We need a six-axis collaborative arm for our fry stations. We sell those through catering-equipment dealers to restaurants that can't find people for the fryer, and I expect about 100 arms a year. It lifts a full basket, swings it round and tips it, ten hours a day, beside the staff and without a cage. Cooks should be able to teach it by leading it by hand. Dealers' fitters will service it, so two people must be able to carry it (32 kg at most) and a joint must come out on site with hand tools. No dealer will stock six different joints.

It has to carry 5 kg at the tool flange, gripper included, and reach 750 mm from shoulder to flange. The base should turn 160° each way; base, shoulder and elbow should do 100°/s, the wrist axes 150°/s. It reaches between the legs of the hood, so with the wrist in line nothing above the base may be wider than 180 mm. It lives in oil mist and gets hosed at low pressure: IP65, and no cables outside the arm. Where links close on each other I want 25 mm left for a finger. Stops must be category 1 to IEC 60204-1, the arm must not drop when power fails, and staff must be able to free someone it has pinned.

The stand is 300 mm square on top. Four M8 bolts come up on a 162 mm square, with two 6 mm dowels 100 and 90 mm from the centre, on opposite sides, on a line 20° off the left-right axis. Tools follow ISO 9409-1-50-4-M6. The station supplies 48 V DC and can spare 350 W on average. There's no cabinet, so everything else must be inside the arm. Build cost: under 15,000 dollars.

## Design

**What the basket asks of each axis**

The worst case is the arm stretched almost level. The links are 360 mm from shoulder to elbow, then 174 mm up and 350 mm along to the wrist, then 110 mm to the flange. Reach is 360 + √(174² + 350²) + 110 = 861 mm.

- Shoulder (J2): the payload gives 5 × 9.81 × 0.861 = 42 N m. The moving links, about 14.5 kg centred 0.43 m out, add 61. Total: 103 N m.
- Elbow (J3): 5 × 9.81 × 0.501 = 25 N m from the payload, about 42 with the links.
- Wrist (J5): 5 × 9.81 × 0.11 = 5.4 N m, about 7 with its own weight. With the wrist bent 68°, the forearm roll (J4) sees 5 N m of payload.
- Base (J1) and tool (J6) carry no weight torque with a centred load, only acceleration.

**Fitting between the hood legs**

1. *All links lie in one plane.* Links side by side would fold further. But a shoulder drive is 114 mm long from board to output face, and a 114 mm limb beside it makes 228 mm, against 180 allowed. So each hinge is one drum, split between two links: each carries one part of it and clears the other part by 2 mm with a saddle. Shoulder and elbow are 160 mm wide over their covers. The price is less folding: ±86° at the shoulder, ±95° at the elbow, ±68° at the wrist.

2. *The forearm passes over the elbow.* The 174 mm offset leaves 39 mm between the 158 mm drum and the 112 mm tube that holds J4.

**Six joints, two drives**

3. *Two sizes of hollow cartridge.* One size for all fails on room: the large drive's flange is 115 mm and the forearm only 112. Six sizes fail the dealers. Each cartridge has a strain wave reducer, frameless motor, brake and two encoders round a central cable tube.

4. *Large drive, J1 to J3: 108 N m lasting, 167 peak.* At 120:1 and 70% efficiency, 108 N m needs 108 / 84 = 1.29 N m from a 1.4 N m motor; the peak needs 2.0 of 3.9. The reducer is rated 87 N m at 2000 rpm. At 108 N m and a mean 1000 rpm it lives (87/108)³ × 2 = 1.05 times its rated 10,000 h, some 1,000 ten-hour days; the real cycle's mean torque and speed have yet to be worked out. At the shoulder, 64 N m of peak torque remains for acceleration.

5. *Small drive, J4 to J6: 16 N m lasting, 37 peak.* At 100:1 this needs 0.23 of 0.25 N m, and 0.53 of 0.7 at peak. Crossed rollers in each reducer carry the link, so no joint needs a second output bearing.

6. *Spring-applied brakes.* The stretched shoulder asks 103 / 120 = 0.86 N m at the motor; the brake holds 2. The small one holds 0.25 against 0.07.

7. *No torque sensors.* Motor current and the twist between the two encoders give joint torque for hand teaching and contact detection. The cost aim decides this.

**Cables that stay inside**

8. *The harness runs through the drives.* At J1 a straight harness twisted 160° at 300°/m would need 533 mm, and the shoulder stands only 300 mm above the foot. So there the cores lie side by side in a 3 × 8 mm band, coiled 2.7 turns between radii of 23.5 and 55 mm. It winds and unwinds instead of twisting.

9. *At J2 to J5 the harness does twist in its tube.* That saves room, and it is the arm's main life risk.

10. *The tool socket sits on the wrist barrel*, so no internal lead passes J6, which can turn ±360°.

**Links against load, oil and water**

11. *Sand-cast A356-T6 links with 4 mm walls.* Milling the upper arm from solid would start with a 518 × 158 × 140 mm billet, 31 kg, and turn most of it to chips. Die-casting tools don't pay at 100 a year. The limb itself is lightly loaded: 103 N m on a section modulus of about 45,000 mm³ is 2.3 MPa. The hubs decide, since J1's torque bends them. Their webs are up to 14 mm thick at the shoulder and 10 at the elbow, and the shoulder root starts at 12 mm and tapers.

12. *NBR seals throughout*, because it stands frying oil. Lips run on hard-anodised aluminium, or on the stainless flange at the tool. Snap-in covers with soft O-rings close the drums.

13. *The controller fills the pedestal.* Computer, converter and braking resistor are screwed to the aluminium foot plate, which is to carry their heat away without a fan or cooling slots.

14. *Stopping and rescue.* A safety relay lets the motors bring the arm to rest, then drops the brakes, then cuts the motor power. A selector and a button at the rear release one joint at a time, with its windings shorted so that it yields slowly.

**Making it, 100 a year**

- Eight links and base parts: sand cast on cores, then milled at seats and faces. A 70 × 40 mm window in each upper-arm saddle carries the core and lets the sand out.
- Motor housings, cable tubes, seal sleeves and rings: turned 6061. Rotor shafts: turned 7075.
- Tool flange: turned 304 stainless, as tools are bolted to it again and again.
- Foot plate: milled 6061. Tray: laser-cut, bent 5052.
- Covers, plugs, cable reel and spiral housing: printed PA12, without tools.
- Gaskets: laser-cut NBR sheet, and foam under the nylon rear cap.
- Bought: reducers, motors, bearings, brakes, encoders, seals, relay, computer, converter, resistor, connectors and the rescue battery.

**Putting it together**

1. Build and test each drive on the bench; two M3 screws hold it shut.
2. Screw the controller to the foot plate, and that to the pedestal.
3. Hang J1 under the lid, coil and tie its band at mid-range, and close the lid.
4. Bolt on turret plate and turret; plug the driver holes; slide in J2.
5. Add upper arm, elbow housing with J3 and J4, forearm, yoke, and wrist with J5 and J6.
6. Plug and tie the harness with each joint at mid-range, then close the covers.

For service, the drum covers are pried off at two notches. At the shoulder, once the harness is unplugged and its two ties are cut, 16 output screws free the arm and 12 flange screws free the drive.

**Check against the brief**

- 5 kg at the flange: missed, as the upper arm's hub lacks margin; the rest is to be tested. The shoulder holds 103 of 108 N m on estimated masses, so the load's centre may lie only 0.1 m beyond the flange. The upper arm's hub is estimated at 60 MPa at peak torque, about what the casting endures; strain gauges must confirm it. A crack there drops the arm, so the hub must be thickened until the stress is under 60 / 1.5 = 40 MPa. At the shoulder the web already fills its room, so the drum must widen, by how much has yet to be worked out; at the elbow the added weight loads the shoulder, whose spare 5 N m is only 1.4 kg there. That sum must be redone with the added parts, and the links lightened if it passes 108 N m.
- Reach: met, 861 mm against 750. Base turn: met, ±180° against 160°, limited by software, without hard stops.
- Speed: rated 120 and 180°/s; to be tested loaded.
- Width: met, 160 mm of 180. The thicker hub and the coils named below may add 20 mm at most.
- Mass: estimated at 28 kg of 32, without the parts still to be added; to be weighed with them.
- IP65: to be tested.
- No outside cables: met from the pedestal's sockets to the tool socket. Missed beyond it with a wired gripper: its lead lies outside and must follow J6, which limits its useful turn. Either the buyer allows this, or the lead must pass through J6 and the flange.
- 25 mm finger gap: missed near the ends of travel. By estimate it holds within ±72° at the shoulder and ±45° at the wrist, and falls to about 6 and 4 mm at the limits. At the elbow's limits less than 15 mm remains. The folded wrist comes within 143 − 53 − 79 = 11 mm of the shoulder drum, and bent toward it the tool end would strike it. Fixed stops must end the shoulder's travel at ±72°, the wrist's at ±45° and the elbow's where 25 mm remains even with the wrist bent (angle to be worked out); a 25 mm rod must prove all three. With the shoulder leaning, the folded wrist can still reach turret and pedestal: there the two safety channels named below must keep it 25 mm off.
- Stop, holding and rescue: to be tested. Rescue without mains needs a 48 V battery at the power socket, so each arm comes with one, ready to plug in.
- Hand teaching: to be tested. Work without a cage: missed; the torque estimate has no safety rating. Two independent channels must watch every joint's torque, speed and position and trip the safety relay, at performance level d of ISO 13849-1; whether this takes torque sensors has to be worked out. These channels, the thicker hub, the fixed stops and the coils named below aren't in the model yet, and all hold up its release.
- Ten-hour days: missed. The harnesses at J2, J3 and J5 twist by up to an estimated 1360°/m, above the 180 to 360 usual for torsion cable. These and J4's need a life test before release. At 360°/m even the shoulder's 72° takes 200 mm, but the drum is 160 wide: J2, J3 and J5 need coils like J1's, with room still to be found. J4's tube is too narrow for one, and ±180° would twist its harness by 530°/m. So software ends its travel at ±90°, which halves that to 265 and loses no direction, as the wrist bends both ways. The heat of motors and controller beside a fryer also has to be worked out, as the large motor's lasting load takes 1.29 of its 1.4 N m.
- Joint spares: three kinds, since J1's drive has a reel shaft bonded in. Changing one on site: to be tested.
- Stand: met; the M8 holes lie on a 162 mm square, the dowel holes 100 and 90 mm out on the 20° line, and the base is 254 mm wide and 258 deep over its knob, without plugs.
- No cabinet: met but for the rescue battery, which stays outside the arm, so the buyer must say where it can be kept; the controller is in the pedestal, and the stop and reset buttons plug in there.
- Tool pattern: met. Screws, pilot bore and pin fit, and the face is turned to 63 h8, 6 mm high: an 82 mm face would leave tools with an outer recess nothing to centre on.
- Supply: 48 V met, though short peaks need a 32 A source; whether the station has one is still to be asked. 350 W on average: to be tested.
- Cost: not costed; all parts, the missing ones included, must be priced against the 15,000 dollars before release. Sand castings, two drive sizes, printed covers and the missing torque sensors serve it.

One more limit: with ±68° at the wrist, the tool points straight down only while the forearm droops 22° or more; with those stops, 45°. Whether the basket can be lifted and tipped within that must be worked out on the fry station's layout.

design.py (build123d, millimetres) builds the pieces and their assembly, and ends with product, the parts list, where each made piece names the folder of its shop programs. Its other words: bodies: what moves as one, the first standing still; joins: how the copies of a body hold; joints: a tree, each at 0 in the pose drawn; couples: gears, screws, belts and cables; cables: drawn only; order: each copy with the way it comes from, and how far; show: about six seconds of the product at work; stands: false if it is held, hung or bolted down; mounted: what a wall, door or bench holds; yearly: how many are made in a year; spec: the ratings, loads, sizes and flows of such a product; drives: what moves each axis; tools: tool points with their payload; tolerances: datums, sizes and fits that matter, by piece. Part 1 of 4:

FILE: design.py
"""Six-axis collaborative arm: cast aluminium links, two sizes of hollow drive, controller in the pedestal."""
import functools
import math
from types import SimpleNamespace as Sizes

from build123d import *


# ---------------------------------------------------------------- axes and pose
SHOULDER_Z = 300  # J2 above the foot
UPPER_ARM = 360  # J2 to J3
ELBOW_OFFSET = 174  # J3 to the J4 line
FOREARM = 350  # along J4, from above J3 to J5
TOOL = 110  # J5 to the flange face
TURN, LEAN, DROOP, TILT = 5, 28, 16.5, 8  # turret; upper arm from upright; forearm below level; barrel from plumb
J2_SWING, J3_SWING, J5_SWING = 86, 95, 68  # each way from straight, until saddle and neck nearly meet

# ---------------------------------------------------------------- outside of the links
WALL = 4  # cast walls
SIDE_ARC, CORNER_ARC = 2.68, 0.567  # the bulged square of pedestal and limbs: its radii over its half width
SADDLE_GAP, SEAM_GAP = 2, 1.5  # a saddle over its drum; between the two parts of a drum
ARM_BLEND, BLEND, NECK_BLEND = 12, 7, 4  # the upper arm on its drums; the elbow's neck on its tube; round necks on their drums
SEAM_EDGE = 0.8  # the line between forearm and yoke
EDGE_BREAK, CAST_EDGE = 0.4, 1  # chamfer of cut edges and radius of cast ones that a hand meets
BASE_HALF, FOOT_HALF, FOOT_H = 127, 123, 7
PEDESTAL_TOP, LID_TOP, LID_BEVEL, LID_EDGE = 152, 180, 5, 2
LID_SEAM_EDGE = 1  # the line between pedestal and lid
COLLAR_R, COLLAR_FOOT_R, COLLAR_TOP = 59, 82, 202
TURRET_FOOT = 205
ARM_HALF, NECK_HALF, TUBE_HALF, STUB_HALF = 57, 40, 56, 45
TUBE_FRONT, ROLL_GAP, TUBE_EDGE = -74, 3, 1.5  # along J4, from above J3
TUBE_END_R, TUBE_END_EDGE, CAP_R, CAP_HALF, CAP_EDGE = 138, 1.5, 146, 52, 4  # the rear end and its cap are arcs
TAPER_FROM, TAPER_TO, STUB_SEAM = -232, -268, -278
BARREL_R, BARREL_END = 45.5, 78
RING_H, RING_BEVEL = 21, (3.5, 7)
FLANGE_H, FLANGE_RIM, FLANGE_FACE_R = 10, 4, 31.5  # the face is also the tool's outer register

# Drums: radius, end of the cylinder, bevelled ring, disc; then, the output's face, the web on it and the seal.
LARGE_HUB = Sizes(r=79, end=70, bevel=10, face_r=67.5, flat_r=64, disc_r=62, disc_t=2.5, dish=1.5,
                  output=52, web=6, pad_r=46, spigot_r=70, seal_w=5, window=18, window_at=48, port=(39, 52))
SMALL_HUB = Sizes(r=53, end=53, bevel=6, face_r=46, flat_r=43, disc_r=41, disc_t=2, dish=1,
                  output=36, web=5, pad_r=30, spigot_r=45, seal_w=4, window=16, window_at=28, port=(33.5, 41.5))  # the port passes a Nano-Fit plug
SHOULDER_SEAM, ELBOW_SEAM, WRIST_SEAM = 18, 0, 26  # from the middle plane toward the output
# The upper arm's hubs carry J1's torque as bending: a thick web and rim at each, and a heavy root at the shoulder
WEB_RING, WEB_TOPS, RIM_RADII, RIM_CLEAR = (35, 62), (66, 62), (66, 72.5), 3
ROOT_WALL, ROOT_FROM, ROOT_TO, ROOT_SIDE = 12, 80, 135, (-25, 45)
RELIEF, RELIEF_AT, RELIEF_UNDER = (7, 14), 58, 0.3  # ellipses ease the corners where the saddles of upper arm and turret meet their drums
# A window in each saddle carries the limb's core and lets its gas and sand out; the drums hide their covers
CORE_WINDOW, CORE_WINDOW_AT, COVER_LAP, COVER_T, COVER_REBATE = (70, 40), -26, 5, 2, 2.4
SLEEVE_T, LIP_LEAD = 1.5, (2, 0.75)  # hard sleeves that the lip seals run on, and their 20 degree lead-in
CAP_SPIGOT, CAP_PLAY, BARB, CATCH_AT, CATCH_W, CATCH_DEPTH = 10.5, 0.4, 0.7, 7.5, 3, 1  # the rings' snap
# Their soft O-ring goes greased into a 20 degree lead-in; between an H8 bore and a sintered groove it is squeezed by 10 to 30%
CORD, CORD_SQUEEZE, CORD_AT, CORD_GROOVE, CAP_LEAD = 3.5, 0.7, 3.7, 4.6, (2.5, 0.9)
PRY_NOTCH = (3, 10, 1.5)  # deep, wide, high: two under each ring's rim
CAP_WALL, BARBS, BARB_W, BRIDGE, BRIDGE_SLIT = 2.2, 4, 6, 40, 0.6

# ---------------------------------------------------------------- drives
# z runs along the axis toward the output, from the face on which the reducer's flange seats.
LARGE = Sizes(
    ratio=120, flange_d=115, flange_t=9, pcd=102, n=12, m=4, screw=25, body_d=90, depth=27.5,  # reducer
    out_z=21, out_d=76, out_pcd=57, out_n=16, out_pin_r=32, out_screw=12, input_d=35, input_bore=29, input_end=-33.5, pilot_d=40,
    motor_d=85, stack=13, stack_z=-34.5, coil=5.5, gap_d=63, rotor_bore=51, rim=2.2, magnet_over=2, lead_d=6,  # motor
    case_d=96, case_flange=10, floor=-54, wall_z=-54, case_end=-64, boss_d=96, bulkhead=7,  # motor housing
    bearing=(50, 65, 7), washer=(56.4, 64.6, 0.7, 2), shaft_bore=42.03, collar_d=60, flat=1.5,
    brake_d=86, brake_l=12, disc_d=68, brake_pcd=76, brake_m=3, brake_screw=25,
    ring_d=(56, 38), ring_bore=46, ring_t=4, ring_over=1, ring_clear=1.5, reader_d=84,  # encoder
    tube=(27, 25, 21), pilot_rise=4.5, flange_pin=(-5, 18), standoff=15, post_pcd=78, board_z=-91, board_d=100, harness=6, plug_l=12)
SMALL = Sizes(
    ratio=100, flange_d=80, flange_t=7, pcd=72, n=8, m=3, screw=20, body_d=62, depth=3,
    out_z=14, out_d=54, out_pcd=42, out_n=8, out_pin_r=22, out_screw=10, input_d=23, input_bore=17, input_end=-4, pilot_d=28,
    motor_d=50, stack=8, stack_z=-9.5, coil=4, gap_d=35, rotor_bore=26, rim=1.6, magnet_over=1, lead_d=4,
    case_d=56, case_flange=6, floor=-22.5, wall_z=-21.5, case_end=-29, boss_d=44, bulkhead=8,
    bearing=(17, 26, 5), washer=(21.4, 25.6, 0.3, 1.4), shaft_bore=14, collar_d=30, flat=0.6,
    brake_d=42, brake_l=10, disc_d=30, brake_pcd=36, brake_m=2, brake_screw=20,
    ring_d=(29, 21), ring_bore=15.6, ring_t=2.5, ring_over=0, ring_clear=0.5, reader_d=41,
    tube=(13, 12, 10), pilot_rise=2.5, flange_pin=(-10.5, 16), standoff=35, post_pcd=68, board_z=-49, board_d=76, harness=4.5, plug_l=10)
INPUT_HUB_D, INPUT_PCD, INPUT_N, INPUT_SCREW, INPUT_WEB = 42, 35.5, 6, 8, 4.5  # large reducer's input end
PLUG_IN = 10  # the small rotor shaft reaches so far into its wave generator
PILOT_SINK = 2.5  # the cable tube's head centres each link on its reducer
STEADY = (25, 42, 9)  # bearing 6905 between the large rotor shaft and its cable tube
# The flat reducer has no input bearing: a 6703 in an end shield carries its wave generator, and takes the wave washer's thrust.
FRONT_BEARING, NOSE = (17, 23, 4), (19, 1.5)
SHIELD = Sizes(d=52, face=-3.2, back=-7.8, web=1.3, lip_d=21, groove=(28.4, 10), grip=0.03)  # the groove clears the coils: its bore and width
AIR_GAP, SLOTS, POLES = 0.6, 18, 16
# Each encoder ring is pressed down on a slotted gauge, which lies on the brake or on the reader, and meets no shoulder: no turned length sets a gap.
RING_T, READ_GAP, RING_FREE, PCB = 2.5, 0.5, 1, 1.6
SLIP, BOND, GRIP, RING_GRIP, BEARING_FIT = 0.03, 0.05, 0.02, 0.04, 0.01  # on a diameter: sliding fit, glue line, press fits, a bearing's seats
LEAD_IN, WASHER_PRESS = 0.5, 0.2
BOARD_HOLE, BOARD_STACK, BOARD_LUG = 22, 12, 7.5
POST_ANGLES, BRAKE_ANGLES = (60, 180, 300), (0, 120, 240)
LEAD_ANGLE, LEAD_R = 270, 24.4  # where the motor's leads leave its housing: a small one's go out at the back, inside the diameter of its pilot
PIN_ANGLE, PIN_L, PIN_OUT, PIN_SLOT = 90, 8, 3, 5  # a dowel clocks each output, and another each flange
HOLD_ANGLES, HOLD_SCREW, HOLD_GRIP = (0, 180), 10, 4.5  # two M3 hold a drive shut until it is bolted in
# Mouths of the plugs on the boards: x, y and the angle that each faces.
LARGE.plugs = Sizes(outer=(31, 0, 0), outer_signal=(35, 15.5, 0), inner_signal=(-23, 4.5, 0), wrist=(36, -12, 0),
                    motor=(0, 38, 90), brake=(0, -47.5, 270), encoder=(-33.5, -33.5, 225))
SMALL.plugs = Sizes(outer=(25, -5.5, 0), outer_signal=(34, 6, 0), inner_signal=(-20.5, 4, 0), tool=(31, -16, 333),
                    motor=(0, 32.5, 90), brake=(0, -35.5, 270), encoder=(-25, -25, 225))
POWER_PLUGS = Sizes(inlet=(45, 47, 90), selector=(8, 47, 90), resistor=(-40, 47, 90), converter=(20, -47, 270), relay=(-8, -47, 270), computer=(-40, -47, 270),
                    harness=(65, -10, 0), signal=(65, -27, 0))
TOOL_LEAD_D, BRAKE_LEAD_D, FLAT_T = 2.5, 2, 1.2
# A tie through two holes straps the harness to its board just behind the plug. The inner plug faces the axis, and lies so far back that the bend starts beyond the tie.
TIE = Sizes(wide=2.5, thick=1, head=(4.7, 5, 3.6), bite=0.1, hole=3.2, behind=1.5, r=14, angle=200)
CLIP = Sizes(wide=10, thick=1.2, bend=1, open=0.2, hole=4.4, screw_at=11, end=16, x=-40, screw=LARGE.out_screw, washer=(4.3, 9, 0.8))  # holds the harness on each web of the upper arm
GROMMET_BITE = 0.3
BEND = 3.25  # a cable's radius over its diameter
# Under J1's board the harness is a flat band on edge, coiled like a clock spring between a reel on the cable tube and a fixed housing
BAND = Sizes(thick=3, high=8, play=0.4, slot=(3, 1.4))  # a tie passes a slot on each side of it
SPIRAL = Sizes(z=61, outer_r=55, sweep=975, tie_angle=35, tie_at=39, splice_x=55)  # the reel's floor above the foot; the sweep in the middle of J1's range
REEL = Sizes(wall=2, floor=1.6, rim=2, play=0.4, grip=2.5, screw=8, screw_pcd=10, screw_angles=(120, 240))
REEL_SHAFT = Sizes(d=20, bore=17, end=-8, floor=-2, collar=(24.5, 1), spigot=32, window=14, window_z=6.5)  # bore and window pass the harness's plugs
SPIRAL_CASE = Sizes(gap=1.5, room=9, top=12, spoke_w=8, spoke_r=29, post_d=10, standoff=6, socket=(6.8, 1.5), grip=2.2, sink_d=6.5, snout=35, ear=(9, 14))
# Pegs of the headers: hole, distance behind the mouth, places across it.
MICRO_PEG, NANO_PEGS = (3, 4.6, (0,)), (1.7, 3.2, (-1.25, 1.25))
MICRO_PEGS = {pins: (3, 4.6, (-across, across)) for pins, across in ((8, 2.35), (10, 3.85), (12, 5.35))}
J1_OUTPUT_Z, J1_SEAL = 195, (100, 112, 5)
PLATE_T, PLATE_SINK, TURRET_FLOOR, TURRET_BORE, TURRET_PLAY, SPOT_FACE = 13, 7, 8, 50, 0.1, 1.6
TURRET_SCREW_X, TURRET_SCREW_Y, TURRET_SCREW, TURRET_DOWEL = 38, (5, -19), 20, (0, -41)
KNEE = Sizes(x=47, long=20, top=-25, r=67)  # cast inside the turret, where its neck takes J1's torque from the drum
ACCESS_D, PLUG_RIM, PLUG_T, PLUG_PLAY = 14, 3, 2, 0.4  # holes in the drum's roof for the driver, and their plugs
J4_SEAL, J4_SEAT_D, CUP_FLANGE = (90, 98, 4), 94, 1.5
FACE_RING, FACE_GROOVE, STUB_RING, TURRET_RING = 82, 2, 71, 96  # O-rings under the seal cup and the wrist ring, and in the registers of forearm and turret
RING_FLANGE, RING_BORE, TOOL_SEAL = 2, 80.4, (74, 82, 4)
SKIRT, SKIRT_LEAD = (2.5, 4.6), (1.5, 0.55)  # the tool flange's skirt, which the lip runs on: wall and height, and its lead-in
CLEAR = {2: 2.4, 3: 3.4, 4: 4.5, 5: 5.5, 8: 9}  # clearance holes
PITCH = {2: 0.4, 3: 0.5, 4: 0.7, 5: 0.8, 6: 1, 8: 1.25}
HEAD = {2: 3.8, 3: 5.5, 4: 7, 8: 13}  # ISO 4762

# ---------------------------------------------------------------- fastenings and the controller
LID_SCREW_AT, LID_SINK, LID_SINK_D, LID_SCREW, LID_SEAL = 81, 9, 14, 35, (13, 1)
PAD_D, PAD_H, PAD_THREAD, LID_DOWEL_AT, DOWEL_D, DOWEL_L, DOWEL_SLOT = 20, 28, 22, 91, 5, 12, 1
LID_PLATE, LID_RIM, LID_RIB, LID_BOSS_R, LID_BOSS_Z = 5, 6, 6, 65, 162
PEDESTAL_WALL, LIP_H, TOP_LIP, FOOT_LIP = 4.5, 5, 8, 11  # its rims carry the gaskets
GASKET_T, GASKET_GAP, GASKET_W, BOLT_RING, SCREW_RING = 1.5, 1.2, 5, 10, 7
FOOT_SCREW_AT, FOOT_SCREW, FOOT_THREAD, FOOT_BOSS_D, FOOT_BOSS_H, FOOT_PIN_AT, FOOT_PIN = 110, 16, 14, 16, 18, ((100, 20), (90, 200)), (6, 4)
SOCKET_X, SOCKET_Z, SOCKET_SEAT, SOCKET_WALL, SOCKET_SPOT, SOCKET_TAIL = (-48, -16, 16, 48), 58, 121, 7, 24, 15
SERVICE_ROW, FUSE_TAIL, BUTTON_TAIL = 34, 40, 22  # fuse holder, brake release button and joint selector, above the sockets
TRAY = Sizes(t=2, r=5, top=150, wide=110, high=24, foot=20, corner=4, screw_x=86, screw_y=42)
POWER_BOARD = Sizes(long=132, wide=96, hole_x=60, hole_y=42, lift=4)
COMPUTER = Sizes(long=116, wide=72, high=20, ear=8, hole_x=54, hole_y=30, at=(0, 0))
CONVERTER = Sizes(long=86, wide=36, high=20, ear=8, hole_x=39, hole_y=0, at=(4, -56))
SAFETY_RELAY = Sizes(long=115, wide=22.5, high=99, ear=8, hole_x=54, hole_y=0, at=(0, -88))
RESISTOR = Sizes(long=76, wide=26, high=16, ear=8, hole_x=34, hole_y=0, at=(0, 74))
EAR_T, UNIT_SCREW, UNIT_THREAD = 2, 6, 5.6
LEDGE_X, LEDGE_T, LEDGE_BORE, CAP_SCREW_AT, CAP_SCREW, CAP_SINK_X = 118, 7, 92, 36.5, 10, 124
CAP_GASKET_T = 2  # closed-cell NBR foam, soft enough for the nylon cap to squeeze it all round
STUB_BORE, STUB_PILOT, STUB_PLAY, STUB_PILOT_L, STUB_PLATE = 68, 75, 0.1, 3, 5
YOKE_SCREW_AT, YOKE_BOSS_D, YOKE_GRIP, YOKE_SCREW, YOKE_THREAD, YOKE_DOWEL = (22, 36), 14, 12, 20, 12, (0, 41.3, 3, 8)
J6_ROOM_D, J6_ROOM_TOP = 45, 38  # for J6's brake and encoder, up to so far below J5
ISO_PCD, ISO_M, ISO_PILOT, ISO_PILOT_DEPTH, ISO_PIN, ISO_PIN_DEPTH, ISO_HOLE = 50, 6, 31.5, 6, 6, 7, 9  # ISO 9409-1-50-4-M6
FLANGE_SINK, FLANGE_SINK_D, TOOL_SOCKET_M, TOOL_SOCKET_TAIL = 4.5, 6, 8, 7
TOOL_SOCKET_Z, TOOL_SOCKET_ANGLE, TOOL_SOCKET_SEAT, TOOL_SOCKET_PITCH, TOOL_SOCKET_SPOT = -61, 125, 43.5, 0.5, 12  # on the barrel's far side

UP = (Align.CENTER, Align.CENTER, Align.MIN)
FAR = 120  # beyond any drum's end

# Planes in the links' own coordinates, with z along a drive and toward its output.
ALONG_Y = Plane(origin=(0, 0, 0), x_dir=(0, 0, -1), z_dir=(0, 1, 0))  # shoulder and wrist
AGAINST_Y = Plane(origin=(0, 0, 0), x_dir=(0, 0, 1), z_dir=(0, -1, 0))  # elbow
ARM_TOP = Plane(origin=(0, 0, UPPER_ARM), x_dir=(0, 0, -1), z_dir=(0, -1, 0))
ROLL = Plane(origin=(0, 0, 0), x_dir=(0, 0, -1), z_dir=(-1, 0, 0))
TUBE = Plane(origin=(0, 0, ELBOW_OFFSET), x_dir=(0, 1, 0), z_dir=(1, 0, 0))
DOWN = Plane(origin=(0, 0, 0), x_dir=(1, 0, 0), z_dir=(0, 0, -1))
J6_MOUNT = Plane(origin=(0, 0, 0), x_dir=(-1, 0, 0), z_dir=(0, 0, -1))
TOOL_PORT = Plane(origin=(0, 0, TOOL_SOCKET_Z), x_dir=(0, 0, 1), z_dir=(1, 0, 0)).rotated((0, 0, TOOL_SOCKET_ANGLE))
J4_BOARD = Plane(origin=(LEDGE_X, 0, ELBOW_OFFSET), x_dir=(0, 0, -1), z_dir=(1, 0, 0))  # just under the rear cap
REAR = Plane(origin=(0, 0, SOCKET_Z), x_dir=(-1, 0, 0), z_dir=(0, 1, 0))
LARGE_SEAT, SMALL_SEAT = LARGE_HUB.output - LARGE.out_z, SMALL_HUB.output - SMALL.out_z
J1_SEAT = J1_OUTPUT_Z - LARGE.out_z
J4_SEAT = -TUBE_FRONT + SMALL.case_flange
CUP_SEAT = -TUBE_FRONT - CUP_FLANGE
J6_SEAT = TOOL - FLANGE_H - SMALL.out_z
FOREARM_REAR, J4_OUTPUT = TUBE_FRONT - ROLL_GAP, -J4_SEAT - SMALL.out_z
YOKE_FACE = FOREARM + STUB_SEAM


# ================================================================ sketches and features
def polar(r, angle):
    return r * math.cos(math.radians(angle)), r * math.sin(math.radians(angle))


def circle_of(pcd, angles):
    """Places on a bolt circle: at the given angles, or so many, half a pitch off the x axis."""
    if isinstance(angles, int):
        angles = [(k + 0.5) * 360 / angles for k in range(angles)]
    return [polar(pcd / 2, a) for a in angles]


def corners(x, y):
    return list(dict.fromkeys([(x, y), (-x, y), (-x, -y), (x, -y)]))


def outline(points):
    """Corners (r, z); a third number chamfers that corner."""
    out = []
    for before, (r, z, *c), after in zip(points[-1:] + points, points, points[1:] + points[:1]):
        for other in (before, after) if c else ():
            step = c[0] / math.dist((r, z), other[:2])
            out.append((r + (other[0] - r) * step, z + (other[1] - z) * step))
        out += [] if c else [(r, z)]
    return out


def half_section(points, at):
    with BuildSketch(Plane(at.origin, at.x_dir, -at.y_dir)) as section:
        Polygon(*outline(points), align=None)
    return section.sketch


def turn(points, at=Plane.XY, mode=Mode.ADD):
    """Revolves a half section about the z axis of a plane."""
    return revolve(half_section(points, at), Axis(at.origin, at.z_dir), mode=mode)


def rods(d, z0, z1, spots=((0, 0),), at=Plane.XY, mode=Mode.ADD):
    with Locations(*[at.location * Pos(x, y, min(z0, z1)) for x, y in spots]):
        return Cylinder(d / 2, abs(z1 - z0), align=UP, mode=mode)


def holes(d, z0, z1, spots=((0, 0),), at=Plane.XY):
    return rods(d, z0, z1, spots, at, Mode.SUBTRACT)


def block(x, y, z, at=Plane.XY, mode=Mode.ADD):
    """A box between two x, two y and two z."""
    with Locations(at.location * Pos(sum(x) / 2, sum(y) / 2, sum(z) / 2)):
        return Box(*(abs(b - a) for a, b in (x, y, z)), mode=mode)


def bulged_arcs(half, inset=0):
    """Side radius, corner radius and the point where they meet, of a bulged square drawn in by inset."""
    side, corner = SIDE_ARC * half, CORNER_ARC * half
    back = side - half
    centre = (math.sqrt(2 * (side - corner) ** 2 - back ** 2) - back) / 2
    share = (side - inset) / (side - corner)
    return side - inset, corner - inset, ((centre + back) * share - back, centre * share)


def bulged(half, z, at=Plane.XY, inset=0):
    side, corner, (a, b) = bulged_arcs(half, inset)
    ends = [(a, -b), (a, b), (b, a), (-b, a), (-a, b), (-a, -b), (-b, -a), (b, -a)]
    with BuildSketch(at.offset(z)) as section:
        with BuildLine():
            for k, start in enumerate(ends):
                RadiusArc(start, ends[(k + 1) % 8], -(corner if k % 2 else side))
        make_face()
    return section.sketch


def limb(half, z0, z1, at=Plane.XY, inset=0, mode=Mode.ADD):
    return extrude(bulged(half, z0, at, inset), amount=z1 - z0, dir=at.z_dir, mode=mode)


def turned(points):
    with BuildPart() as piece:
        turn(points)
    return piece.part


def on_round(edges, at, r):
    """Those edges that wind over the cylinder of radius r about a plane's z axis."""
    radial = lambda e, t: math.hypot(*tuple(at.to_local_coords(e @ t))[:2])
    return [e for e in edges if e.geom_type not in (GeomType.CIRCLE, GeomType.LINE) and all(abs(radial(e, t) - r) < 0.01 for t in (0, 0.5, 1))]


def on_skin(faces, skin):
    """The edges at which these faces come out on a piece's skin."""
    return [e for face in faces for e in face.edges() if skin.distance_to(e @ 0.5) < 0.01]


def rims(edges, d, z):
    """The circles of diameter d at the height z."""
    return [e for e in edges.filter_by(GeomType.CIRCLE) if abs(2 * e.radius - d) < 0.01 and abs(e.arc_center.Z - z) < 0.01]


# ================================================================ features that the drums share
def saddle_cut(hub, seam, at, way):
    """Room for the other link's part of the drum, which lies beyond (way 1) or before (-1) the seam."""
    holes(2 * (hub.r + SADDLE_GAP), seam, way * FAR, at=at)


def blunt_saddle(hub, half, seam, at, way):
    """Takes the feather edges off a saddle that points along the plane's -x."""
    reach = math.sqrt((hub.r + SADDLE_GAP) ** 2 - (half - 2.5) ** 2)
    block((-reach, 0), (-half - 2 * BLEND, half + 2 * BLEND), (seam, way * FAR), at, Mode.SUBTRACT)


def saddle_relief(face, at, grow=0):
    """Eases the corners between a seam face and a saddle that lies before it and points along the plane's -x."""
    with BuildPart() as relief:
        with BuildSketch(Plane(at.origin - at.x_dir * RELIEF_AT, at.z_dir, at.y_dir)), Locations((face + RELIEF_UNDER - RELIEF[0], 0)):
            Ellipse(RELIEF[0] + grow, RELIEF[1] + grow)
        extrude(amount=FAR, both=True)
        holes(2 * LARGE_HUB.spigot_r + WALL, -FAR, FAR, at=at)  # spares the seal's spigot
    add(relief.part, mode=Mode.SUBTRACT)


def lead_in(d, mouth, at=Plane.XY, way=1):
    """Chamfers the mouth of a bore that opens toward way."""
    turn([(d / 2 - 1, mouth), (d / 2 + LEAD_IN, mouth), (d / 2 - 1, mouth - way * (1 + LEAD_IN))], at, Mode.SUBTRACT)


def cap_seat(hub, at, way):
    """Lead-in and catch groove for a hub ring, at the drum's end way."""
    r, end = hub.r - WALL, hub.end
    lead, near, far = end - CAP_LEAD[0], end - CATCH_AT, end - CATCH_AT - CATCH_W
    turn([(r - 1, way * end), (r + CAP_LEAD[1], way * end), (r, way * lead), (r - 1, way * lead)], at, Mode.SUBTRACT)
    turn([(r - 1, way * near), (r + CATCH_DEPTH, way * near), (r + CATCH_DEPTH, way * far), (r - 1, way * far)], at, Mode.SUBTRACT)


def spigot_end(hub, seam):
    return seam + hub.seal_w + 2


def spigot(hub, seam, at):
    """Carries the sleeve that the seal runs on."""
    r, top = hub.spigot_r - SLEEVE_T, spigot_end(hub, seam)
    turn([(0, seam), (r, seam), (r, top, LEAD_IN), (0, top)], at)


def sleeve_section(hub):
    """z = 0 lies on the seam face."""
    r, bore, top = hub.spigot_r, hub.spigot_r - SLEEVE_T + BOND / 2, spigot_end(hub, 0)
    return [(bore, 0), (r, 0), (r, top - LIP_LEAD[0]), (r - LIP_LEAD[1], top), (bore, top)]


def make_large_seal_sleeve():
    return turned(sleeve_section(LARGE_HUB))


def make_small_seal_sleeve():
    return turned(sleeve_section(SMALL_HUB))


def large_drive_hub(seam, at):
    """Boss and bulkhead for a large drive, which comes in from the drum's open end, and the room for it."""
    hub, d = LARGE_HUB, LARGE
    seat, pocket, inner = LARGE_SEAT + d.flange_t, d.flange_d / 2 + 1.5, hub.r - WALL
    spigot(hub, seam, at)
    rods(2 * (pocket + WALL), seam, seat + d.bulkhead, at=at)
    turn([(0, -hub.end), (inner, -hub.end), (inner, seam - 5), (pocket + 6, seam - 5), (pocket, seam + 1), (pocket, seat),
          (d.body_d / 2 + SLIP / 2, seat, LEAD_IN), (d.body_d / 2 + SLIP / 2, FAR), (0, FAR)], at, Mode.SUBTRACT)


def output_hub(hub, d, seam, at, web_top=0, rim_r=0):
    """Skirt with the seal's seat, the web that bolts to a reducer's output, and the cable's window toward -x."""
    inner, stop, web = hub.r - WALL, spigot_end(hub, seam), hub.output + hub.web
    under, wall = web - WALL - 0.5, rim_r or inner
    ring = [(WEB_RING[0], web), (WEB_RING[0] + 2, web_top), (WEB_RING[1] - 2, web_top), (WEB_RING[1], web)] if web_top else []
    turn([(0, seam), (inner + LEAD_IN, seam + SEAM_GAP), (inner, seam + SEAM_GAP + LEAD_IN), (inner, stop), (inner - 2, stop), (inner - 2, stop + RIM_CLEAR), (wall, stop + RIM_CLEAR),
          (wall, under), (hub.pad_r + 2, under), (hub.pad_r, hub.output), (d.pilot_d / 2, hub.output, LEAD_IN), (d.pilot_d / 2, web), *ring,
          (inner, web), (inner, hub.end + 1), (0, hub.end + 1)], at, Mode.SUBTRACT)
    floor = hub.port[0] + 1.5
    with BuildSketch(at.offset(floor)) as window:
        with Locations((-hub.window_at, 0)):
            SlotOverall(hub.r, hub.window, align=(Align.MAX, Align.CENTER))
        Circle(inner - 2 if rim_r else inner, mode=Mode.INTERSECT)
    extrude(window.sketch, amount=hub.end - floor, mode=Mode.SUBTRACT)
    block((-hub.r - 10, -inner + 10), (-hub.window / 2 + 1, hub.window / 2 - 1), hub.port, at, Mode.SUBTRACT)


def output_pin(d):
    return polar(d.out_pin_r, PIN_ANGLE)


def flange_pin(d):
    return polar(d.pcd / 2, PIN_ANGLE)


def pin_slot(d, z0, z1, spot, at=Plane.XY):
    """Takes a dowel that only clocks a piece, which a pilot centres: close across, and free toward the axis."""
    with BuildSketch(at.offset(z0)) as slot, Locations(spot):
        SlotCenterToCenter(DOWEL_SLOT, d + SLIP, rotation=math.degrees(math.atan2(spot[1], spot[0])))
    extrude(slot.sketch, amount=z1 - z0, dir=at.z_dir, mode=Mode.SUBTRACT)


def output_holes(hub, d, at):
    holes(CLEAR[d.m], hub.output, hub.output + hub.web, circle_of(d.out_pcd, d.out_n), at)
    pin_slot(d.m, hub.output, hub.output + hub.web, output_pin(d), at)


def large_mount_holes(at, seat):
    face = seat + LARGE.flange_t
    holes(CLEAR[LARGE.m], face, face + LARGE.bulkhead, circle_of(LARGE.pcd, LARGE.n), at)
    pin_slot(LARGE.m, face, face + LARGE.bulkhead, flange_pin(LARGE), at)


def small_mount_holes(at, face, posts=False):
    """Threads and dowel for a small drive, whose flange seats at face, and threads for its board's standoffs."""
    spots = circle_of(SMALL.pcd, SMALL.n) + (board_posts(SMALL) if posts else [])
    holes(SMALL.m, face, face - SMALL.bulkhead, spots, at)
    pin_slot(SMALL.m, face, face - PIN_SLOT, flange_pin(SMALL), at)
    lead_in(SMALL.case_d + SLIP, face, at)


def board_posts(d):
    return circle_of(d.post_pcd, POST_ANGLES)


def face_groove(at, face, bore=FACE_RING):
    r = bore / 2
    turn([(r, face), (r + FACE_GROOVE, face), (r + FACE_GROOVE, face - GASKET_GAP), (r, face - GASKET_GAP)], at, Mode.SUBTRACT)


# ================================================================ base
LID_SCREWS = corners(LID_SCREW_AT, LID_SCREW_AT)
LID_DOWELS = [(LID_DOWEL_AT, LID_DOWEL_AT), (-LID_DOWEL_AT, LID_DOWEL_AT)]  # both at the rear, so that the lid seats one way only
FOOT_SCREWS = circle_of(2 * FOOT_SCREW_AT, (0, 90, 180, 270))
FOOT_PINS = [polar(*at) for at in FOOT_PIN_AT]  # a hole and a slot at unlike radii, for the stand's dowels
TRAY_SCREWS = corners(TRAY.screw_x, TRAY.screw_y)
POWER_POSTS = corners(POWER_BOARD.hole_x, POWER_BOARD.hole_y)
UNIT_SCREWS = [(u.at[0] + x, u.at[1] + y) for u in (COMPUTER, CONVERTER, RESISTOR, SAFETY_RELAY) for x, y in corners(u.hole_x, u.hole_y)]
SOCKETS = [(x, 0) for x in SOCKET_X] + [(SOCKET_X[k], SERVICE_ROW) for k in (0, 3, 2)]
FOOT_RINGS = ((BOLT_RING, LID_SCREWS), (SCREW_RING, FOOT_SCREWS))  # O-rings round the bolts that pass the foot plate: bore and places
COUNTERSINK_D = 11.4  # for ISO 10642 M5


def make_foot_plate():
    with BuildPart() as plate:
        limb(BASE_HALF, 0, FOOT_H - GASKET_GAP, inset=BASE_HALF - FOOT_HALF)
        limb(BASE_HALF, 0, FOOT_H, inset=BASE_HALF - FOOT_HALF + GASKET_W + 0.5)  # the gasket lies round this step
        holes(CLEAR[8], 0, FOOT_H, LID_SCREWS)  # four M8 bolts from the stand
        holes(FOOT_PIN[0], 0, FOOT_PIN[1], FOOT_PINS[:1])
        pin_slot(FOOT_PIN[0], 0, FOOT_PIN[1], FOOT_PINS[1])
        with Locations(DOWN), Locations(*FOOT_SCREWS):
            CounterSinkHole(CLEAR[5] / 2, COUNTERSINK_D / 2, FOOT_H, counter_sink_angle=90)
        holes(3, FOOT_H, FOOT_H - UNIT_THREAD, TRAY_SCREWS + UNIT_SCREWS)  # blind, to keep water out
        for bore, spots in FOOT_RINGS:
            holes(bore + 2 * GASKET_T, FOOT_H, FOOT_H - GASKET_GAP, spots)
    return plate.part


def corner_pads(z0, z1, d=PAD_D):
    """A pad round each lid screw, run out to the wall."""
    with BuildSketch(Plane.XY.offset(z0)) as pads:
        with PolarLocations(LID_SCREW_AT * math.sqrt(2) + 20, 4, 45):
            SlotCenterToCenter(40, d)
    return extrude(pads.sketch, amount=z1 - z0, mode=Mode.SUBTRACT)


@functools.cache
def pedestal_casting():
    with BuildPart() as room:
        limb(BASE_HALF, FOOT_H + LIP_H, PEDESTAL_TOP - LIP_H, inset=PEDESTAL_WALL)
        limb(BASE_HALF, FOOT_H, FOOT_H + LIP_H, inset=FOOT_LIP)
        limb(BASE_HALF, PEDESTAL_TOP - LIP_H, PEDESTAL_TOP, inset=TOP_LIP)
        corner_pads(FOOT_H, FOOT_H + PAD_H)
        corner_pads(PEDESTAL_TOP - PAD_H, PEDESTAL_TOP)
        corner_pads(FOOT_H, PEDESTAL_TOP, WALL)  # ribs from pad to pad
        with BuildSketch(Plane.XY.offset(FOOT_H)):
            with PolarLocations(FOOT_SCREW_AT + 10, 4):
                SlotCenterToCenter(20, FOOT_BOSS_D)
        extrude(amount=FOOT_BOSS_H, mode=Mode.SUBTRACT)
        holes(SOCKET_SPOT + 4, SOCKET_SEAT - SOCKET_WALL, BASE_HALF, SOCKETS, REAR)
    with BuildPart() as pedestal:
        limb(BASE_HALF, FOOT_H, PEDESTAL_TOP)
        add(room.part, mode=Mode.SUBTRACT)
    return pedestal.part


def make_pedestal():
    with BuildPart() as pedestal:
        add(pedestal_casting())
        chamfer(pedestal.faces().sort_by(Axis.Z)[-1].outer_wire().edges(), LID_SEAM_EDGE)
        chamfer(pedestal.faces().sort_by(Axis.Z)[0].outer_wire().edges(), EDGE_BREAK)
        holes(8, PEDESTAL_TOP, PEDESTAL_TOP - PAD_THREAD, LID_SCREWS)
        holes(8, FOOT_H, FOOT_H + PAD_THREAD, LID_SCREWS)
        holes(5, FOOT_H, FOOT_H + FOOT_THREAD, FOOT_SCREWS)
        holes(DOWEL_D - GRIP, PEDESTAL_TOP, PEDESTAL_TOP - DOWEL_L / 2, LID_DOWELS)
        holes(SOCKET_SPOT, SOCKET_SEAT, BASE_HALF, SOCKETS, REAR)  # sockets and vent at the rear
        chamfer(pedestal.faces().sort_by(Axis.Y)[-1].inner_wires().edges(), EDGE_BREAK)
        holes(16, SOCKET_SEAT - SOCKET_WALL, SOCKET_SEAT, SOCKETS, REAR)
    return pedestal.part


@functools.cache
def lid_casting():
    d, under, seat = LARGE, LID_TOP - LID_PLATE, J1_SEAT + LARGE.flange_t
    with BuildPart() as room:
        limb(BASE_HALF, PEDESTAL_TOP, under, inset=LID_RIM)
        corner_pads(PEDESTAL_TOP, under)
        rods(2 * LID_BOSS_R, LID_BOSS_Z, under, mode=Mode.SUBTRACT)
        for angle in (45, -45):
            block((-125, 125), (-LID_RIB / 2, LID_RIB / 2), (LID_BOSS_Z + 1, under), Plane.XY.rotated((0, 0, angle)), Mode.SUBTRACT)
    with BuildPart() as lid:
        limb(BASE_HALF, PEDESTAL_TOP + GASKET_GAP, LID_TOP)
        chamfer(lid.faces().sort_by(Axis.Z)[-1].edges(), LID_BEVEL)
        fillet(lid.edges().filter_by(Plane.XY).filter_by_position(Axis.Z, LID_TOP - LID_BEVEL - 1, LID_TOP + 1), LID_EDGE)
        limb(BASE_HALF, PEDESTAL_TOP, under, inset=LID_RIM + 0.5)  # the pads stand proud by the squeezed gasket
        with BuildSketch(Plane.XZ):
            with BuildLine():
                TangentArc((COLLAR_FOOT_R, LID_TOP), (COLLAR_R, COLLAR_TOP), tangent=(-1, 0))
                Polyline((COLLAR_R, COLLAR_TOP), (0, COLLAR_TOP), (0, LID_TOP), (COLLAR_FOOT_R, LID_TOP))
            make_face()
        revolve(axis=Axis.Z)
        add(room.part, mode=Mode.SUBTRACT)
        pocket, pilot, heads, seal = d.flange_d / 2 + 1.5, d.body_d / 2 + SLIP / 2, d.pcd / 2 + 4, J1_SEAL[1] / 2
        turn([(0, LID_BOSS_Z), (pocket, LID_BOSS_Z), (pocket, seat), (pilot, seat, LEAD_IN), (pilot, seat + d.bulkhead), (heads, seat + d.bulkhead),
              (heads, COLLAR_TOP - J1_SEAL[2]), (seal, COLLAR_TOP - J1_SEAL[2]), (seal, COLLAR_TOP), (0, COLLAR_TOP)], mode=Mode.SUBTRACT)
        lead_in(J1_SEAL[1], COLLAR_TOP)
    return lid.part


def make_lid():
    with BuildPart() as lid:
        add(lid_casting())
        chamfer(lid.faces().filter_by(Plane.XY).group_by(Axis.Z)[1][0].outer_wire().edges(), LID_SEAM_EDGE)
        large_mount_holes(Plane.XY, J1_SEAT)
        holes(CLEAR[8], PEDESTAL_TOP, LID_TOP, LID_SCREWS)
        holes(LID_SINK_D, LID_TOP - LID_SINK, LID_TOP, LID_SCREWS)
        chamfer(rims(lid.edges(), LID_SINK_D, LID_TOP) + rims(lid.edges(), 2 * COLLAR_R, COLLAR_TOP), EDGE_BREAK)
        holes(DOWEL_D + SLIP, PEDESTAL_TOP, PEDESTAL_TOP + DOWEL_L / 2 + 1, LID_DOWELS[:1])
        with BuildSketch(Plane.XY.offset(PEDESTAL_TOP)), Locations(LID_DOWELS[1]):
            SlotCenterToCenter(DOWEL_SLOT, DOWEL_D + SLIP)  # the second dowel only clocks the lid
        extrude(amount=DOWEL_L / 2 + 1, mode=Mode.SUBTRACT)
    return lid.part


def gasket_ring(inset):
    with BuildPart() as gasket:
        limb(BASE_HALF, 0, GASKET_T, inset=inset)
        limb(BASE_HALF, 0, GASKET_T, inset=inset + GASKET_W, mode=Mode.SUBTRACT)
    return gasket.part


LID_GASKET_INSET, FOOT_GASKET_INSET = LID_SEAM_EDGE, BASE_HALF - FOOT_HALF


def make_lid_gasket():
    return gasket_ring(LID_GASKET_INSET)


def make_foot_gasket():
    return gasket_ring(FOOT_GASKET_INSET)


def make_tray():
    t, side = TRAY, TRAY.top / 2
    with BuildPart() as tray:
        with BuildSketch(Plane.XZ):
            Polygon((0, t.high), (0, t.high - t.t), (side - t.t, t.high - t.t), (side - t.t, 0), (side + t.foot, 0), (side + t.foot, t.t), (side, t.t), (side, t.high), align=None)
            at = lambda *spots: [v for v in vertices() if (round(v.X), round(v.Y)) in spots]
            fillet(at((side - t.t, t.high - t.t), (side, t.t)), t.r)
            fillet(at((side, t.high), (side - t.t, 0)), t.r + t.t)
            mirror(about=Plane.YZ)
        extrude(amount=t.wide / 2, both=True)
        fillet([e for e in tray.edges().filter_by(Axis.Z) if abs(e.center().X) > side + t.foot - 1], t.corner)
        holes(CLEAR[3], 0, t.t, TRAY_SCREWS)
        holes(CLINCH_HOLE, t.high - t.t, t.high, POWER_POSTS)
    return tray.part


CLINCH_HOLE = 4.2


def peg_holes(pegs, *mouths):
    d, back, across = pegs
    holes(d, 0, PCB, [tuple((Pos(x, y) * Rot(0, 0, angle) * Pos(-back, side)).position)[:2] for x, y, angle in mouths for side in across])


def make_power_board():
    with BuildPart() as board:
        with BuildSketch():
            RectangleRounded(POWER_BOARD.long, POWER_BOARD.wide, 3)
        extrude(amount=PCB)
        holes(3.2, 0, PCB, POWER_POSTS)
        peg_holes(MICRO_PEG, POWER_PLUGS.converter)
        for pins, mouth in ((8, POWER_PLUGS.resistor), (10, POWER_PLUGS.relay), (12, POWER_PLUGS.computer)):
            peg_holes(MICRO_PEGS[pins], mouth)
    return board.part


# ================================================================ links
TURRET_WEB = J1_OUTPUT_Z + PLATE_T - SHOULDER_Z
TURRET_SCREWS = [(x, y) for x in (TURRET_SCREW_X, -TURRET_SCREW_X) for y in TURRET_SCREW_Y]
# Bolts to J1's output while that lies open, carries the base seal's lip and centres the turret; z = 0 lies on the reducer
TURRET_PLATE = [(LARGE.pilot_d / 2, 0, 0.3), (J1_SEAL[0] / 2 - 2 * LIP_LEAD[1], 0), (J1_SEAL[0] / 2, 2 * LIP_LEAD[0]), (J1_SEAL[0] / 2, PLATE_T, LEAD_IN), (LARGE.pilot_d / 2, PLATE_T, 2)]


def make_turret_plate():
    d, screws = LARGE, circle_of(LARGE.out_pcd, LARGE.out_n)
    with BuildPart() as plate:
        turn(TURRET_PLATE)
        holes(CLEAR[d.m], 0, PLATE_T, screws)
        holes(HEAD[d.m] + 1, PLATE_T - PLATE_SINK, PLATE_T, screws)
        holes(8, 0, PLATE_T, TURRET_SCREWS)
        pin_slot(d.m, 0, PLATE_T, output_pin(d))
        holes(DOWEL_D - GRIP, PLATE_T - DOWEL_L / 2, PLATE_T, [TURRET_DOWEL])
    return plate.part


@functools.cache
def turret_casting():
    hub, foot, floor = LARGE_HUB, TURRET_FOOT - SHOULDER_Z, TURRET_WEB + TURRET_FLOOR + SPOT_FACE
    register = J1_SEAL[0] / 2 + TURRET_PLAY / 2
    with BuildPart() as room:
        rods(2 * (COLLAR_R - WALL), floor, 0)
        turn([(0, foot), (register, foot), (register, TURRET_WEB), (TURRET_BORE / 2, TURRET_WEB), (TURRET_BORE / 2 - 1, floor), (0, floor)])
        holes(2 * (hub.r + SADDLE_GAP + WALL), SHOULDER_SEAM - 5, FAR, at=ALONG_Y)
        saddle_relief(-SHOULDER_SEAM, AGAINST_Y, WALL)
    with BuildPart() as knees:
        rods(2 * COLLAR_R - WALL, foot + WALL, 0)
        rods(2 * hub.r - WALL, -hub.end, hub.end, at=ALONG_Y)
        block((-FAR, FAR), (SHOULDER_SEAM - KNEE.long, SHOULDER_SEAM + KNEE.long), (floor - 1, KNEE.top), mode=Mode.INTERSECT)
        block((-KNEE.x, KNEE.x), (-FAR, FAR), (-FAR, 0), mode=Mode.SUBTRACT)
        holes(2 * KNEE.r, -FAR, FAR, at=ALONG_Y)
        holes(2 * (hub.r + SADDLE_GAP + 1), SHOULDER_SEAM - 1, FAR, at=ALONG_Y)
    with BuildPart() as turret:
        rods(2 * COLLAR_R, foot, 0, at=Plane.XY.rotated((0, 0, 90)))
        rods(2 * hub.r, -hub.end, hub.end, at=AGAINST_Y)
        fillet(on_round(turret.edges(), ALONG_Y, hub.r), NECK_BLEND)
        saddle_cut(hub, SHOULDER_SEAM, ALONG_Y, 1)
        large_drive_hub(SHOULDER_SEAM, ALONG_Y)
        add(room.part, mode=Mode.SUBTRACT)
        add(knees.part)
        saddle_relief(-SHOULDER_SEAM, AGAINST_Y)
    return turret.part


def make_turret():
    with BuildPart() as turret:
        add(turret_casting())
        lead_in(J1_SEAL[0] + TURRET_PLAY, TURRET_FOOT - SHOULDER_Z, way=-1)
        face_groove(DOWN, -TURRET_WEB, TURRET_RING)
        cap_seat(LARGE_HUB, ALONG_Y, -1)
        large_mount_holes(ALONG_Y, LARGE_SEAT)
        holes(CLEAR[8], TURRET_WEB, 0, TURRET_SCREWS)
        holes(ACCESS_D, TURRET_WEB + TURRET_FLOOR, LARGE_HUB.r, TURRET_SCREWS)  # through the roof, and on to face the screws' seats
        pin_slot(DOWEL_D, TURRET_WEB, TURRET_WEB + DOWEL_L / 2 + 1, TURRET_DOWEL)
    return turret.part

def make_turret_plug():
    """Shuts two access holes flush with the drum; bonded in from inside with sealant."""
    x, y, bore = TURRET_SCREW_X, (TURRET_SCREW_Y[0] - TURRET_SCREW_Y[1]) / 2, 2 * (LARGE_HUB.r - WALL)
    with BuildPart() as plug:
        with BuildSketch(), Locations((x, 0)):
            RectangleRounded(ACCESS_D + 2 * PLUG_RIM, 2 * y + ACCESS_D + 1, PLUG_RIM)
        extrude(amount=FAR)
        rods(bore, -FAR, FAR, at=ALONG_Y, mode=Mode.INTERSECT)
        rods(ACCESS_D - PLUG_PLAY, 0, FAR, [(x, y), (x, -y)])
        rods(2 * LARGE_HUB.r, -FAR, FAR, at=ALONG_Y, mode=Mode.INTERSECT)
        holes(bore - 2 * PLUG_T, -FAR, FAR, at=ALONG_Y)
    return plug.part


ARM_HUBS = ((ALONG_Y, SHOULDER_SEAM), (Plane(ARM_TOP.origin, -ARM_TOP.x_dir, ARM_TOP.z_dir), ELBOW_SEAM))  # x points away from the arm


def saddle_patch(margin, top, bottom):
    """A core window with a margin round it, between two depths under the saddle's face; drawn in the hub's plane."""
    face = LARGE_HUB.r + SADDLE_GAP
    with BuildPart() as patch:
        with BuildSketch(Plane.YZ), Locations((0, CORE_WINDOW_AT)):
            SlotOverall(CORE_WINDOW[0] + 2 * margin, CORE_WINDOW[1] + 2 * margin)
        extrude(amount=-FAR)
        rods(2 * (face + bottom), -FAR, FAR, mode=Mode.INTERSECT)
        holes(2 * (face + top), -FAR, FAR)
    return patch.part


def make_core_cover():
    """Bedded in sealant in its rebate; the drum keeps it from ever coming out."""
    return saddle_patch(COVER_LAP - COVER_T / 2, COVER_REBATE - COVER_T, COVER_REBATE - BOND / 2)


@functools.cache
def upper_arm_casting():
    hub, rebate = LARGE_HUB, COVER_REBATE
    with BuildPart() as root:  # thickens the limb's wall on the hub's side
        with BuildSketch():
            Polygon((-ARM_HALF, ROOT_SIDE[0]), (0, ROOT_SIDE[1]), (ARM_HALF, ROOT_SIDE[0]), (ARM_HALF, ARM_HALF), (-ARM_HALF, ARM_HALF), align=None)
        extrude(amount=ROOT_TO)
        limb(ARM_HALF, 0, ROOT_FROM, inset=ROOT_WALL, mode=Mode.SUBTRACT)
        loft([bulged(ARM_HALF, ROOT_FROM, inset=ROOT_WALL), bulged(ARM_HALF, ROOT_TO, inset=WALL - 1)], mode=Mode.SUBTRACT)
        block((-hub.window / 2, hub.window / 2), (0, FAR), (0, ROOT_TO), mode=Mode.SUBTRACT)  # the cable's way
    with BuildPart() as room:
        limb(ARM_HALF, 0, UPPER_ARM, inset=WALL)
        add(root.part, mode=Mode.SUBTRACT)
        for at, seam in ARM_HUBS:
            holes(2 * (hub.r + SADDLE_GAP + WALL), -FAR, FAR if at is ALONG_Y else spigot_end(hub, seam), at=at)
            holes(2 * (hub.r + 1), -FAR, FAR, at=at)
            saddle_relief(seam + SEAM_GAP, at, WALL)
            holes(2 * (hub.r + SADDLE_GAP + rebate + WALL), -FAR, CORE_WINDOW_AT + CORE_WINDOW[1] / 2 + COVER_LAP + WALL, at=at)
    with BuildPart() as arm:
        limb(ARM_HALF, 0, UPPER_ARM)
        for at, seam in ARM_HUBS:
            rods(2 * hub.r, -hub.end, hub.end, at=at)
            fillet(on_round(arm.edges(), at, hub.r), ARM_BLEND)
        skin = arm.part.shell()
        for at, seam in ARM_HUBS:
            saddle_relief(seam + SEAM_GAP, at)
        blunt_saddle(hub, ARM_HALF, SHOULDER_SEAM + SEAM_GAP - RELIEF[0], ALONG_Y, -1)
        horns = arm.faces().filter_by(Plane.XY).filter_by_position(Axis.Z, RELIEF_AT, hub.r)
        fillet(on_skin(arm.faces().filter_by(GeomType.EXTRUSION) + horns, skin), CAST_EDGE)
        for at, seam in ARM_HUBS:
            saddle_cut(hub, seam + SEAM_GAP, at, -1)
        blunt_saddle(hub, ARM_HALF + 2, ELBOW_SEAM + SEAM_GAP, ARM_HUBS[1][0], -1)
        add(room.part, mode=Mode.SUBTRACT)
        for (at, seam), top, rim_r in zip(ARM_HUBS, WEB_TOPS, RIM_RADII):
            output_hub(hub, LARGE, seam, at, top, rim_r)
            add(at.location * saddle_patch(0, -1, rebate + WALL + 1), mode=Mode.SUBTRACT)
            add(at.location * saddle_patch(COVER_LAP, -1, rebate), mode=Mode.SUBTRACT)
    return arm.part


def make_upper_arm():
    with BuildPart() as arm:
        add(upper_arm_casting())
        for (at, _), top in zip(ARM_HUBS, WEB_TOPS):
            cap_seat(LARGE_HUB, at, 1)
            output_holes(LARGE_HUB, LARGE, at)
            holes(4, LARGE_HUB.output, top, [(CLIP.x, CLIP.screw_at)], at)
    return arm.part


TUBE_END = Plane(origin=(0, 0, ELBOW_OFFSET), x_dir=(0, 0, 1), z_dir=(0, 1, 0))
J4_MOUNT = Plane(TUBE.origin, ROLL.x_dir, ROLL.z_dir)
CAP_SCREWS = corners(CAP_SCREW_AT, CAP_SCREW_AT)
CAP_RECESS = TUBE_HALF - CAP_HALF - 0.5


@functools.cache
def elbow_skin():
    hub = LARGE_HUB
    with BuildPart() as skin:
        limb(TUBE_HALF, TUBE_FRONT, TUBE_END_R + 1, TUBE)
        chamfer(skin.faces().sort_by(Axis.X)[0].edges(), TUBE_EDGE)
        rods(2 * TUBE_END_R, -FAR, FAR, at=TUBE_END, mode=Mode.INTERSECT)
        fillet(skin.faces().sort_by(Axis.X)[-1].edges(), TUBE_END_EDGE)
        limb(NECK_HALF, 0, ELBOW_OFFSET)
        fillet([e for e in skin.edges(Select.NEW) if e.center().Z > hub.r], BLEND)
        saddle_cut(hub, ELBOW_SEAM, AGAINST_Y, 1)
        blunt_saddle(hub, NECK_HALF, ELBOW_SEAM, Plane(AGAINST_Y.origin, -AGAINST_Y.x_dir, AGAINST_Y.z_dir), 1)
        rods(2 * hub.r, -hub.end, ELBOW_SEAM, at=AGAINST_Y)
    return skin.part


@functools.cache
def elbow_housing_casting():
    with BuildPart() as room:
        limb(NECK_HALF, 0, ELBOW_OFFSET, inset=WALL)
        holes(2 * (LARGE_HUB.r + SADDLE_GAP + WALL), ELBOW_SEAM - 5, FAR, at=AGAINST_Y)
        limb(TUBE_HALF, TUBE_FRONT + SMALL.bulkhead, LEDGE_X - LEDGE_T, TUBE, WALL)
        rods(SMALL.case_d + SLIP, TUBE_FRONT, 0, at=TUBE)
        rods(LEDGE_BORE, 0, LEDGE_X, at=TUBE)
        with BuildSketch(J4_BOARD), PolarLocations(SMALL.post_pcd / 2 + 10, len(POST_ANGLES), POST_ANGLES[0]):
            SlotCenterToCenter(20, BOARD_LUG)  # lugs for J4's board
        extrude(amount=-LEDGE_T, mode=Mode.SUBTRACT)
        limb(TUBE_HALF, LEDGE_X, CAP_R, TUBE, CAP_RECESS)
    with BuildPart() as housing:
        add(elbow_skin())
        large_drive_hub(ELBOW_SEAM, AGAINST_Y)
        add(room.part, mode=Mode.SUBTRACT)
    return housing.part


def make_elbow_housing():
    with BuildPart() as housing:
        add(elbow_housing_casting())
        cap_seat(LARGE_HUB, AGAINST_Y, -1)
        large_mount_holes(AGAINST_Y, LARGE_SEAT)
        holes(J4_SEAL[0] + 0.2, CUP_SEAT, -TUBE_FRONT, at=J4_MOUNT)
        face_groove(J4_MOUNT, CUP_SEAT)
        small_mount_holes(J4_MOUNT, CUP_SEAT)
        holes(3, LEDGE_X - UNIT_THREAD, LEDGE_X, CAP_SCREWS, TUBE)  # blind, to keep water out
        holes(3, 0, -LEDGE_T, board_posts(SMALL), J4_BOARD)
    return housing.part


YOKE_SCREWS = corners(*YOKE_SCREW_AT)


@functools.cache
def forearm_casting():
    at, web, front = Plane.YZ, J4_OUTPUT - SMALL_HUB.web, STUB_SEAM + STUB_PILOT_L + STUB_PLATE
    seal, seat = J4_SEAL[1] / 2, J4_SEAT_D / 2
    with BuildPart() as room:
        limb(TUBE_HALF, TAPER_FROM, web, at, WALL)
        loft([bulged(TUBE_HALF, TAPER_FROM, at, WALL), bulged(STUB_HALF, TAPER_TO, at, WALL)])
        limb(STUB_HALF, front, TAPER_TO, at, WALL)
        holes(YOKE_BOSS_D, STUB_SEAM, TAPER_TO + 8, YOKE_SCREWS, at)
        turn([(0, STUB_SEAM), (STUB_PILOT / 2, STUB_SEAM), (STUB_PILOT / 2, STUB_SEAM + STUB_PILOT_L + GASKET_GAP), (STUB_BORE / 2, STUB_SEAM + STUB_PILOT_L + GASKET_GAP),
              (STUB_BORE / 2, TAPER_TO), (SMALL.pilot_d / 2, TAPER_TO), (SMALL.pilot_d / 2, J4_OUTPUT), (seat, J4_OUTPUT), (seat, FOREARM_REAR - J4_SEAL[2] - 4),
              (seal, FOREARM_REAR - J4_SEAL[2] - 4), (seal, FOREARM_REAR), (0, FOREARM_REAR)], at)
    with BuildPart() as forearm:
        limb(TUBE_HALF, TAPER_FROM, FOREARM_REAR, at)
        chamfer(forearm.faces().sort_by(Axis.X)[-1].edges(), TUBE_EDGE)
        loft([bulged(TUBE_HALF, TAPER_FROM, at), bulged(STUB_HALF, TAPER_TO, at)])
        limb(STUB_HALF, STUB_SEAM, TAPER_TO, at)
        chamfer(forearm.faces().sort_by(Axis.X)[0].edges(), SEAM_EDGE)
        add(room.part, mode=Mode.SUBTRACT)
    return forearm.part


def make_forearm():
    y, z, d, length = YOKE_DOWEL
    with BuildPart() as forearm:
        add(forearm_casting())
        lead_in(J4_SEAL[1], FOREARM_REAR, Plane.YZ)
        lead_in(SMALL.pilot_d, J4_OUTPUT, Plane.YZ)
        lead_in(STUB_PILOT, STUB_SEAM, Plane.YZ, -1)
        holes(CLEAR[SMALL.m], J4_OUTPUT, J4_OUTPUT - SMALL_HUB.web, circle_of(SMALL.out_pcd, SMALL.out_n), Plane.YZ)
        pin_slot(SMALL.m, -J4_OUTPUT, SMALL_HUB.web - J4_OUTPUT, output_pin(SMALL), ROLL)
        holes(4, STUB_SEAM, STUB_SEAM + YOKE_THREAD, YOKE_SCREWS, Plane.YZ)
        holes(d - GRIP, STUB_SEAM, STUB_SEAM + length / 2, [(y, z)], Plane.YZ)
    return forearm.part


YOKE_HUB = Plane(origin=(0, 0, 0), x_dir=(-1, 0, 0), z_dir=(0, 1, 0))  # x points away from the stub


@functools.cache
def wrist_yoke_casting():
    hub, at = SMALL_HUB, Plane.YZ
    with BuildPart() as room:
        limb(STUB_HALF, 0, YOKE_FACE - STUB_PLATE, at, WALL)
        holes(2 * (hub.r + SADDLE_GAP + WALL), -FAR, spigot_end(hub, WRIST_SEAM), at=YOKE_HUB)
        holes(2 * (hub.r + 1), -FAR, FAR, at=YOKE_HUB)
        block((0, YOKE_FACE), (-FAR, FAR), (YOKE_SCREW_AT[1] - 8, FAR), mode=Mode.SUBTRACT)  # solid round the screws
        block((0, YOKE_FACE), (-FAR, FAR), (8 - YOKE_SCREW_AT[1], -FAR), mode=Mode.SUBTRACT)
        rods(STUB_BORE, YOKE_FACE - STUB_PLATE - 1, YOKE_FACE + STUB_PILOT_L, at=at)
    with BuildPart() as yoke:
        limb(STUB_HALF, 0, YOKE_FACE, at)
        chamfer(yoke.faces().sort_by(Axis.X)[-1].edges(), SEAM_EDGE)
        turn([(0, 0), (STUB_PILOT / 2 - STUB_PLAY / 2, 0), (STUB_PILOT / 2 - STUB_PLAY / 2, YOKE_FACE + STUB_PILOT_L, LEAD_IN), (0, YOKE_FACE + STUB_PILOT_L)], at)
        saddle_cut(hub, WRIST_SEAM + SEAM_GAP, YOKE_HUB, -1)
        blunt_saddle(hub, STUB_HALF, WRIST_SEAM + SEAM_GAP, YOKE_HUB, -1)
        rods(2 * hub.r, WRIST_SEAM + SEAM_GAP, hub.end, at=YOKE_HUB)
        add(room.part, mode=Mode.SUBTRACT)
        output_hub(hub, SMALL, WRIST_SEAM, YOKE_HUB)
    return yoke.part


def make_wrist_yoke():
    y, z, d, length = YOKE_DOWEL
    with BuildPart() as yoke:
        add(wrist_yoke_casting())
        cap_seat(SMALL_HUB, YOKE_HUB, 1)
        output_holes(SMALL_HUB, SMALL, YOKE_HUB)
        holes(CLEAR[4], 0, YOKE_FACE, YOKE_SCREWS, Plane.YZ)
        holes(8, 0, YOKE_FACE - YOKE_GRIP, YOKE_SCREWS, Plane.YZ)  # the drum hides these heads
        holes(d + SLIP, YOKE_FACE, YOKE_FACE - length / 2 - 1, [(y, z)], Plane.YZ)
    return yoke.part


J5_FACE = SMALL_SEAT - SMALL.case_flange
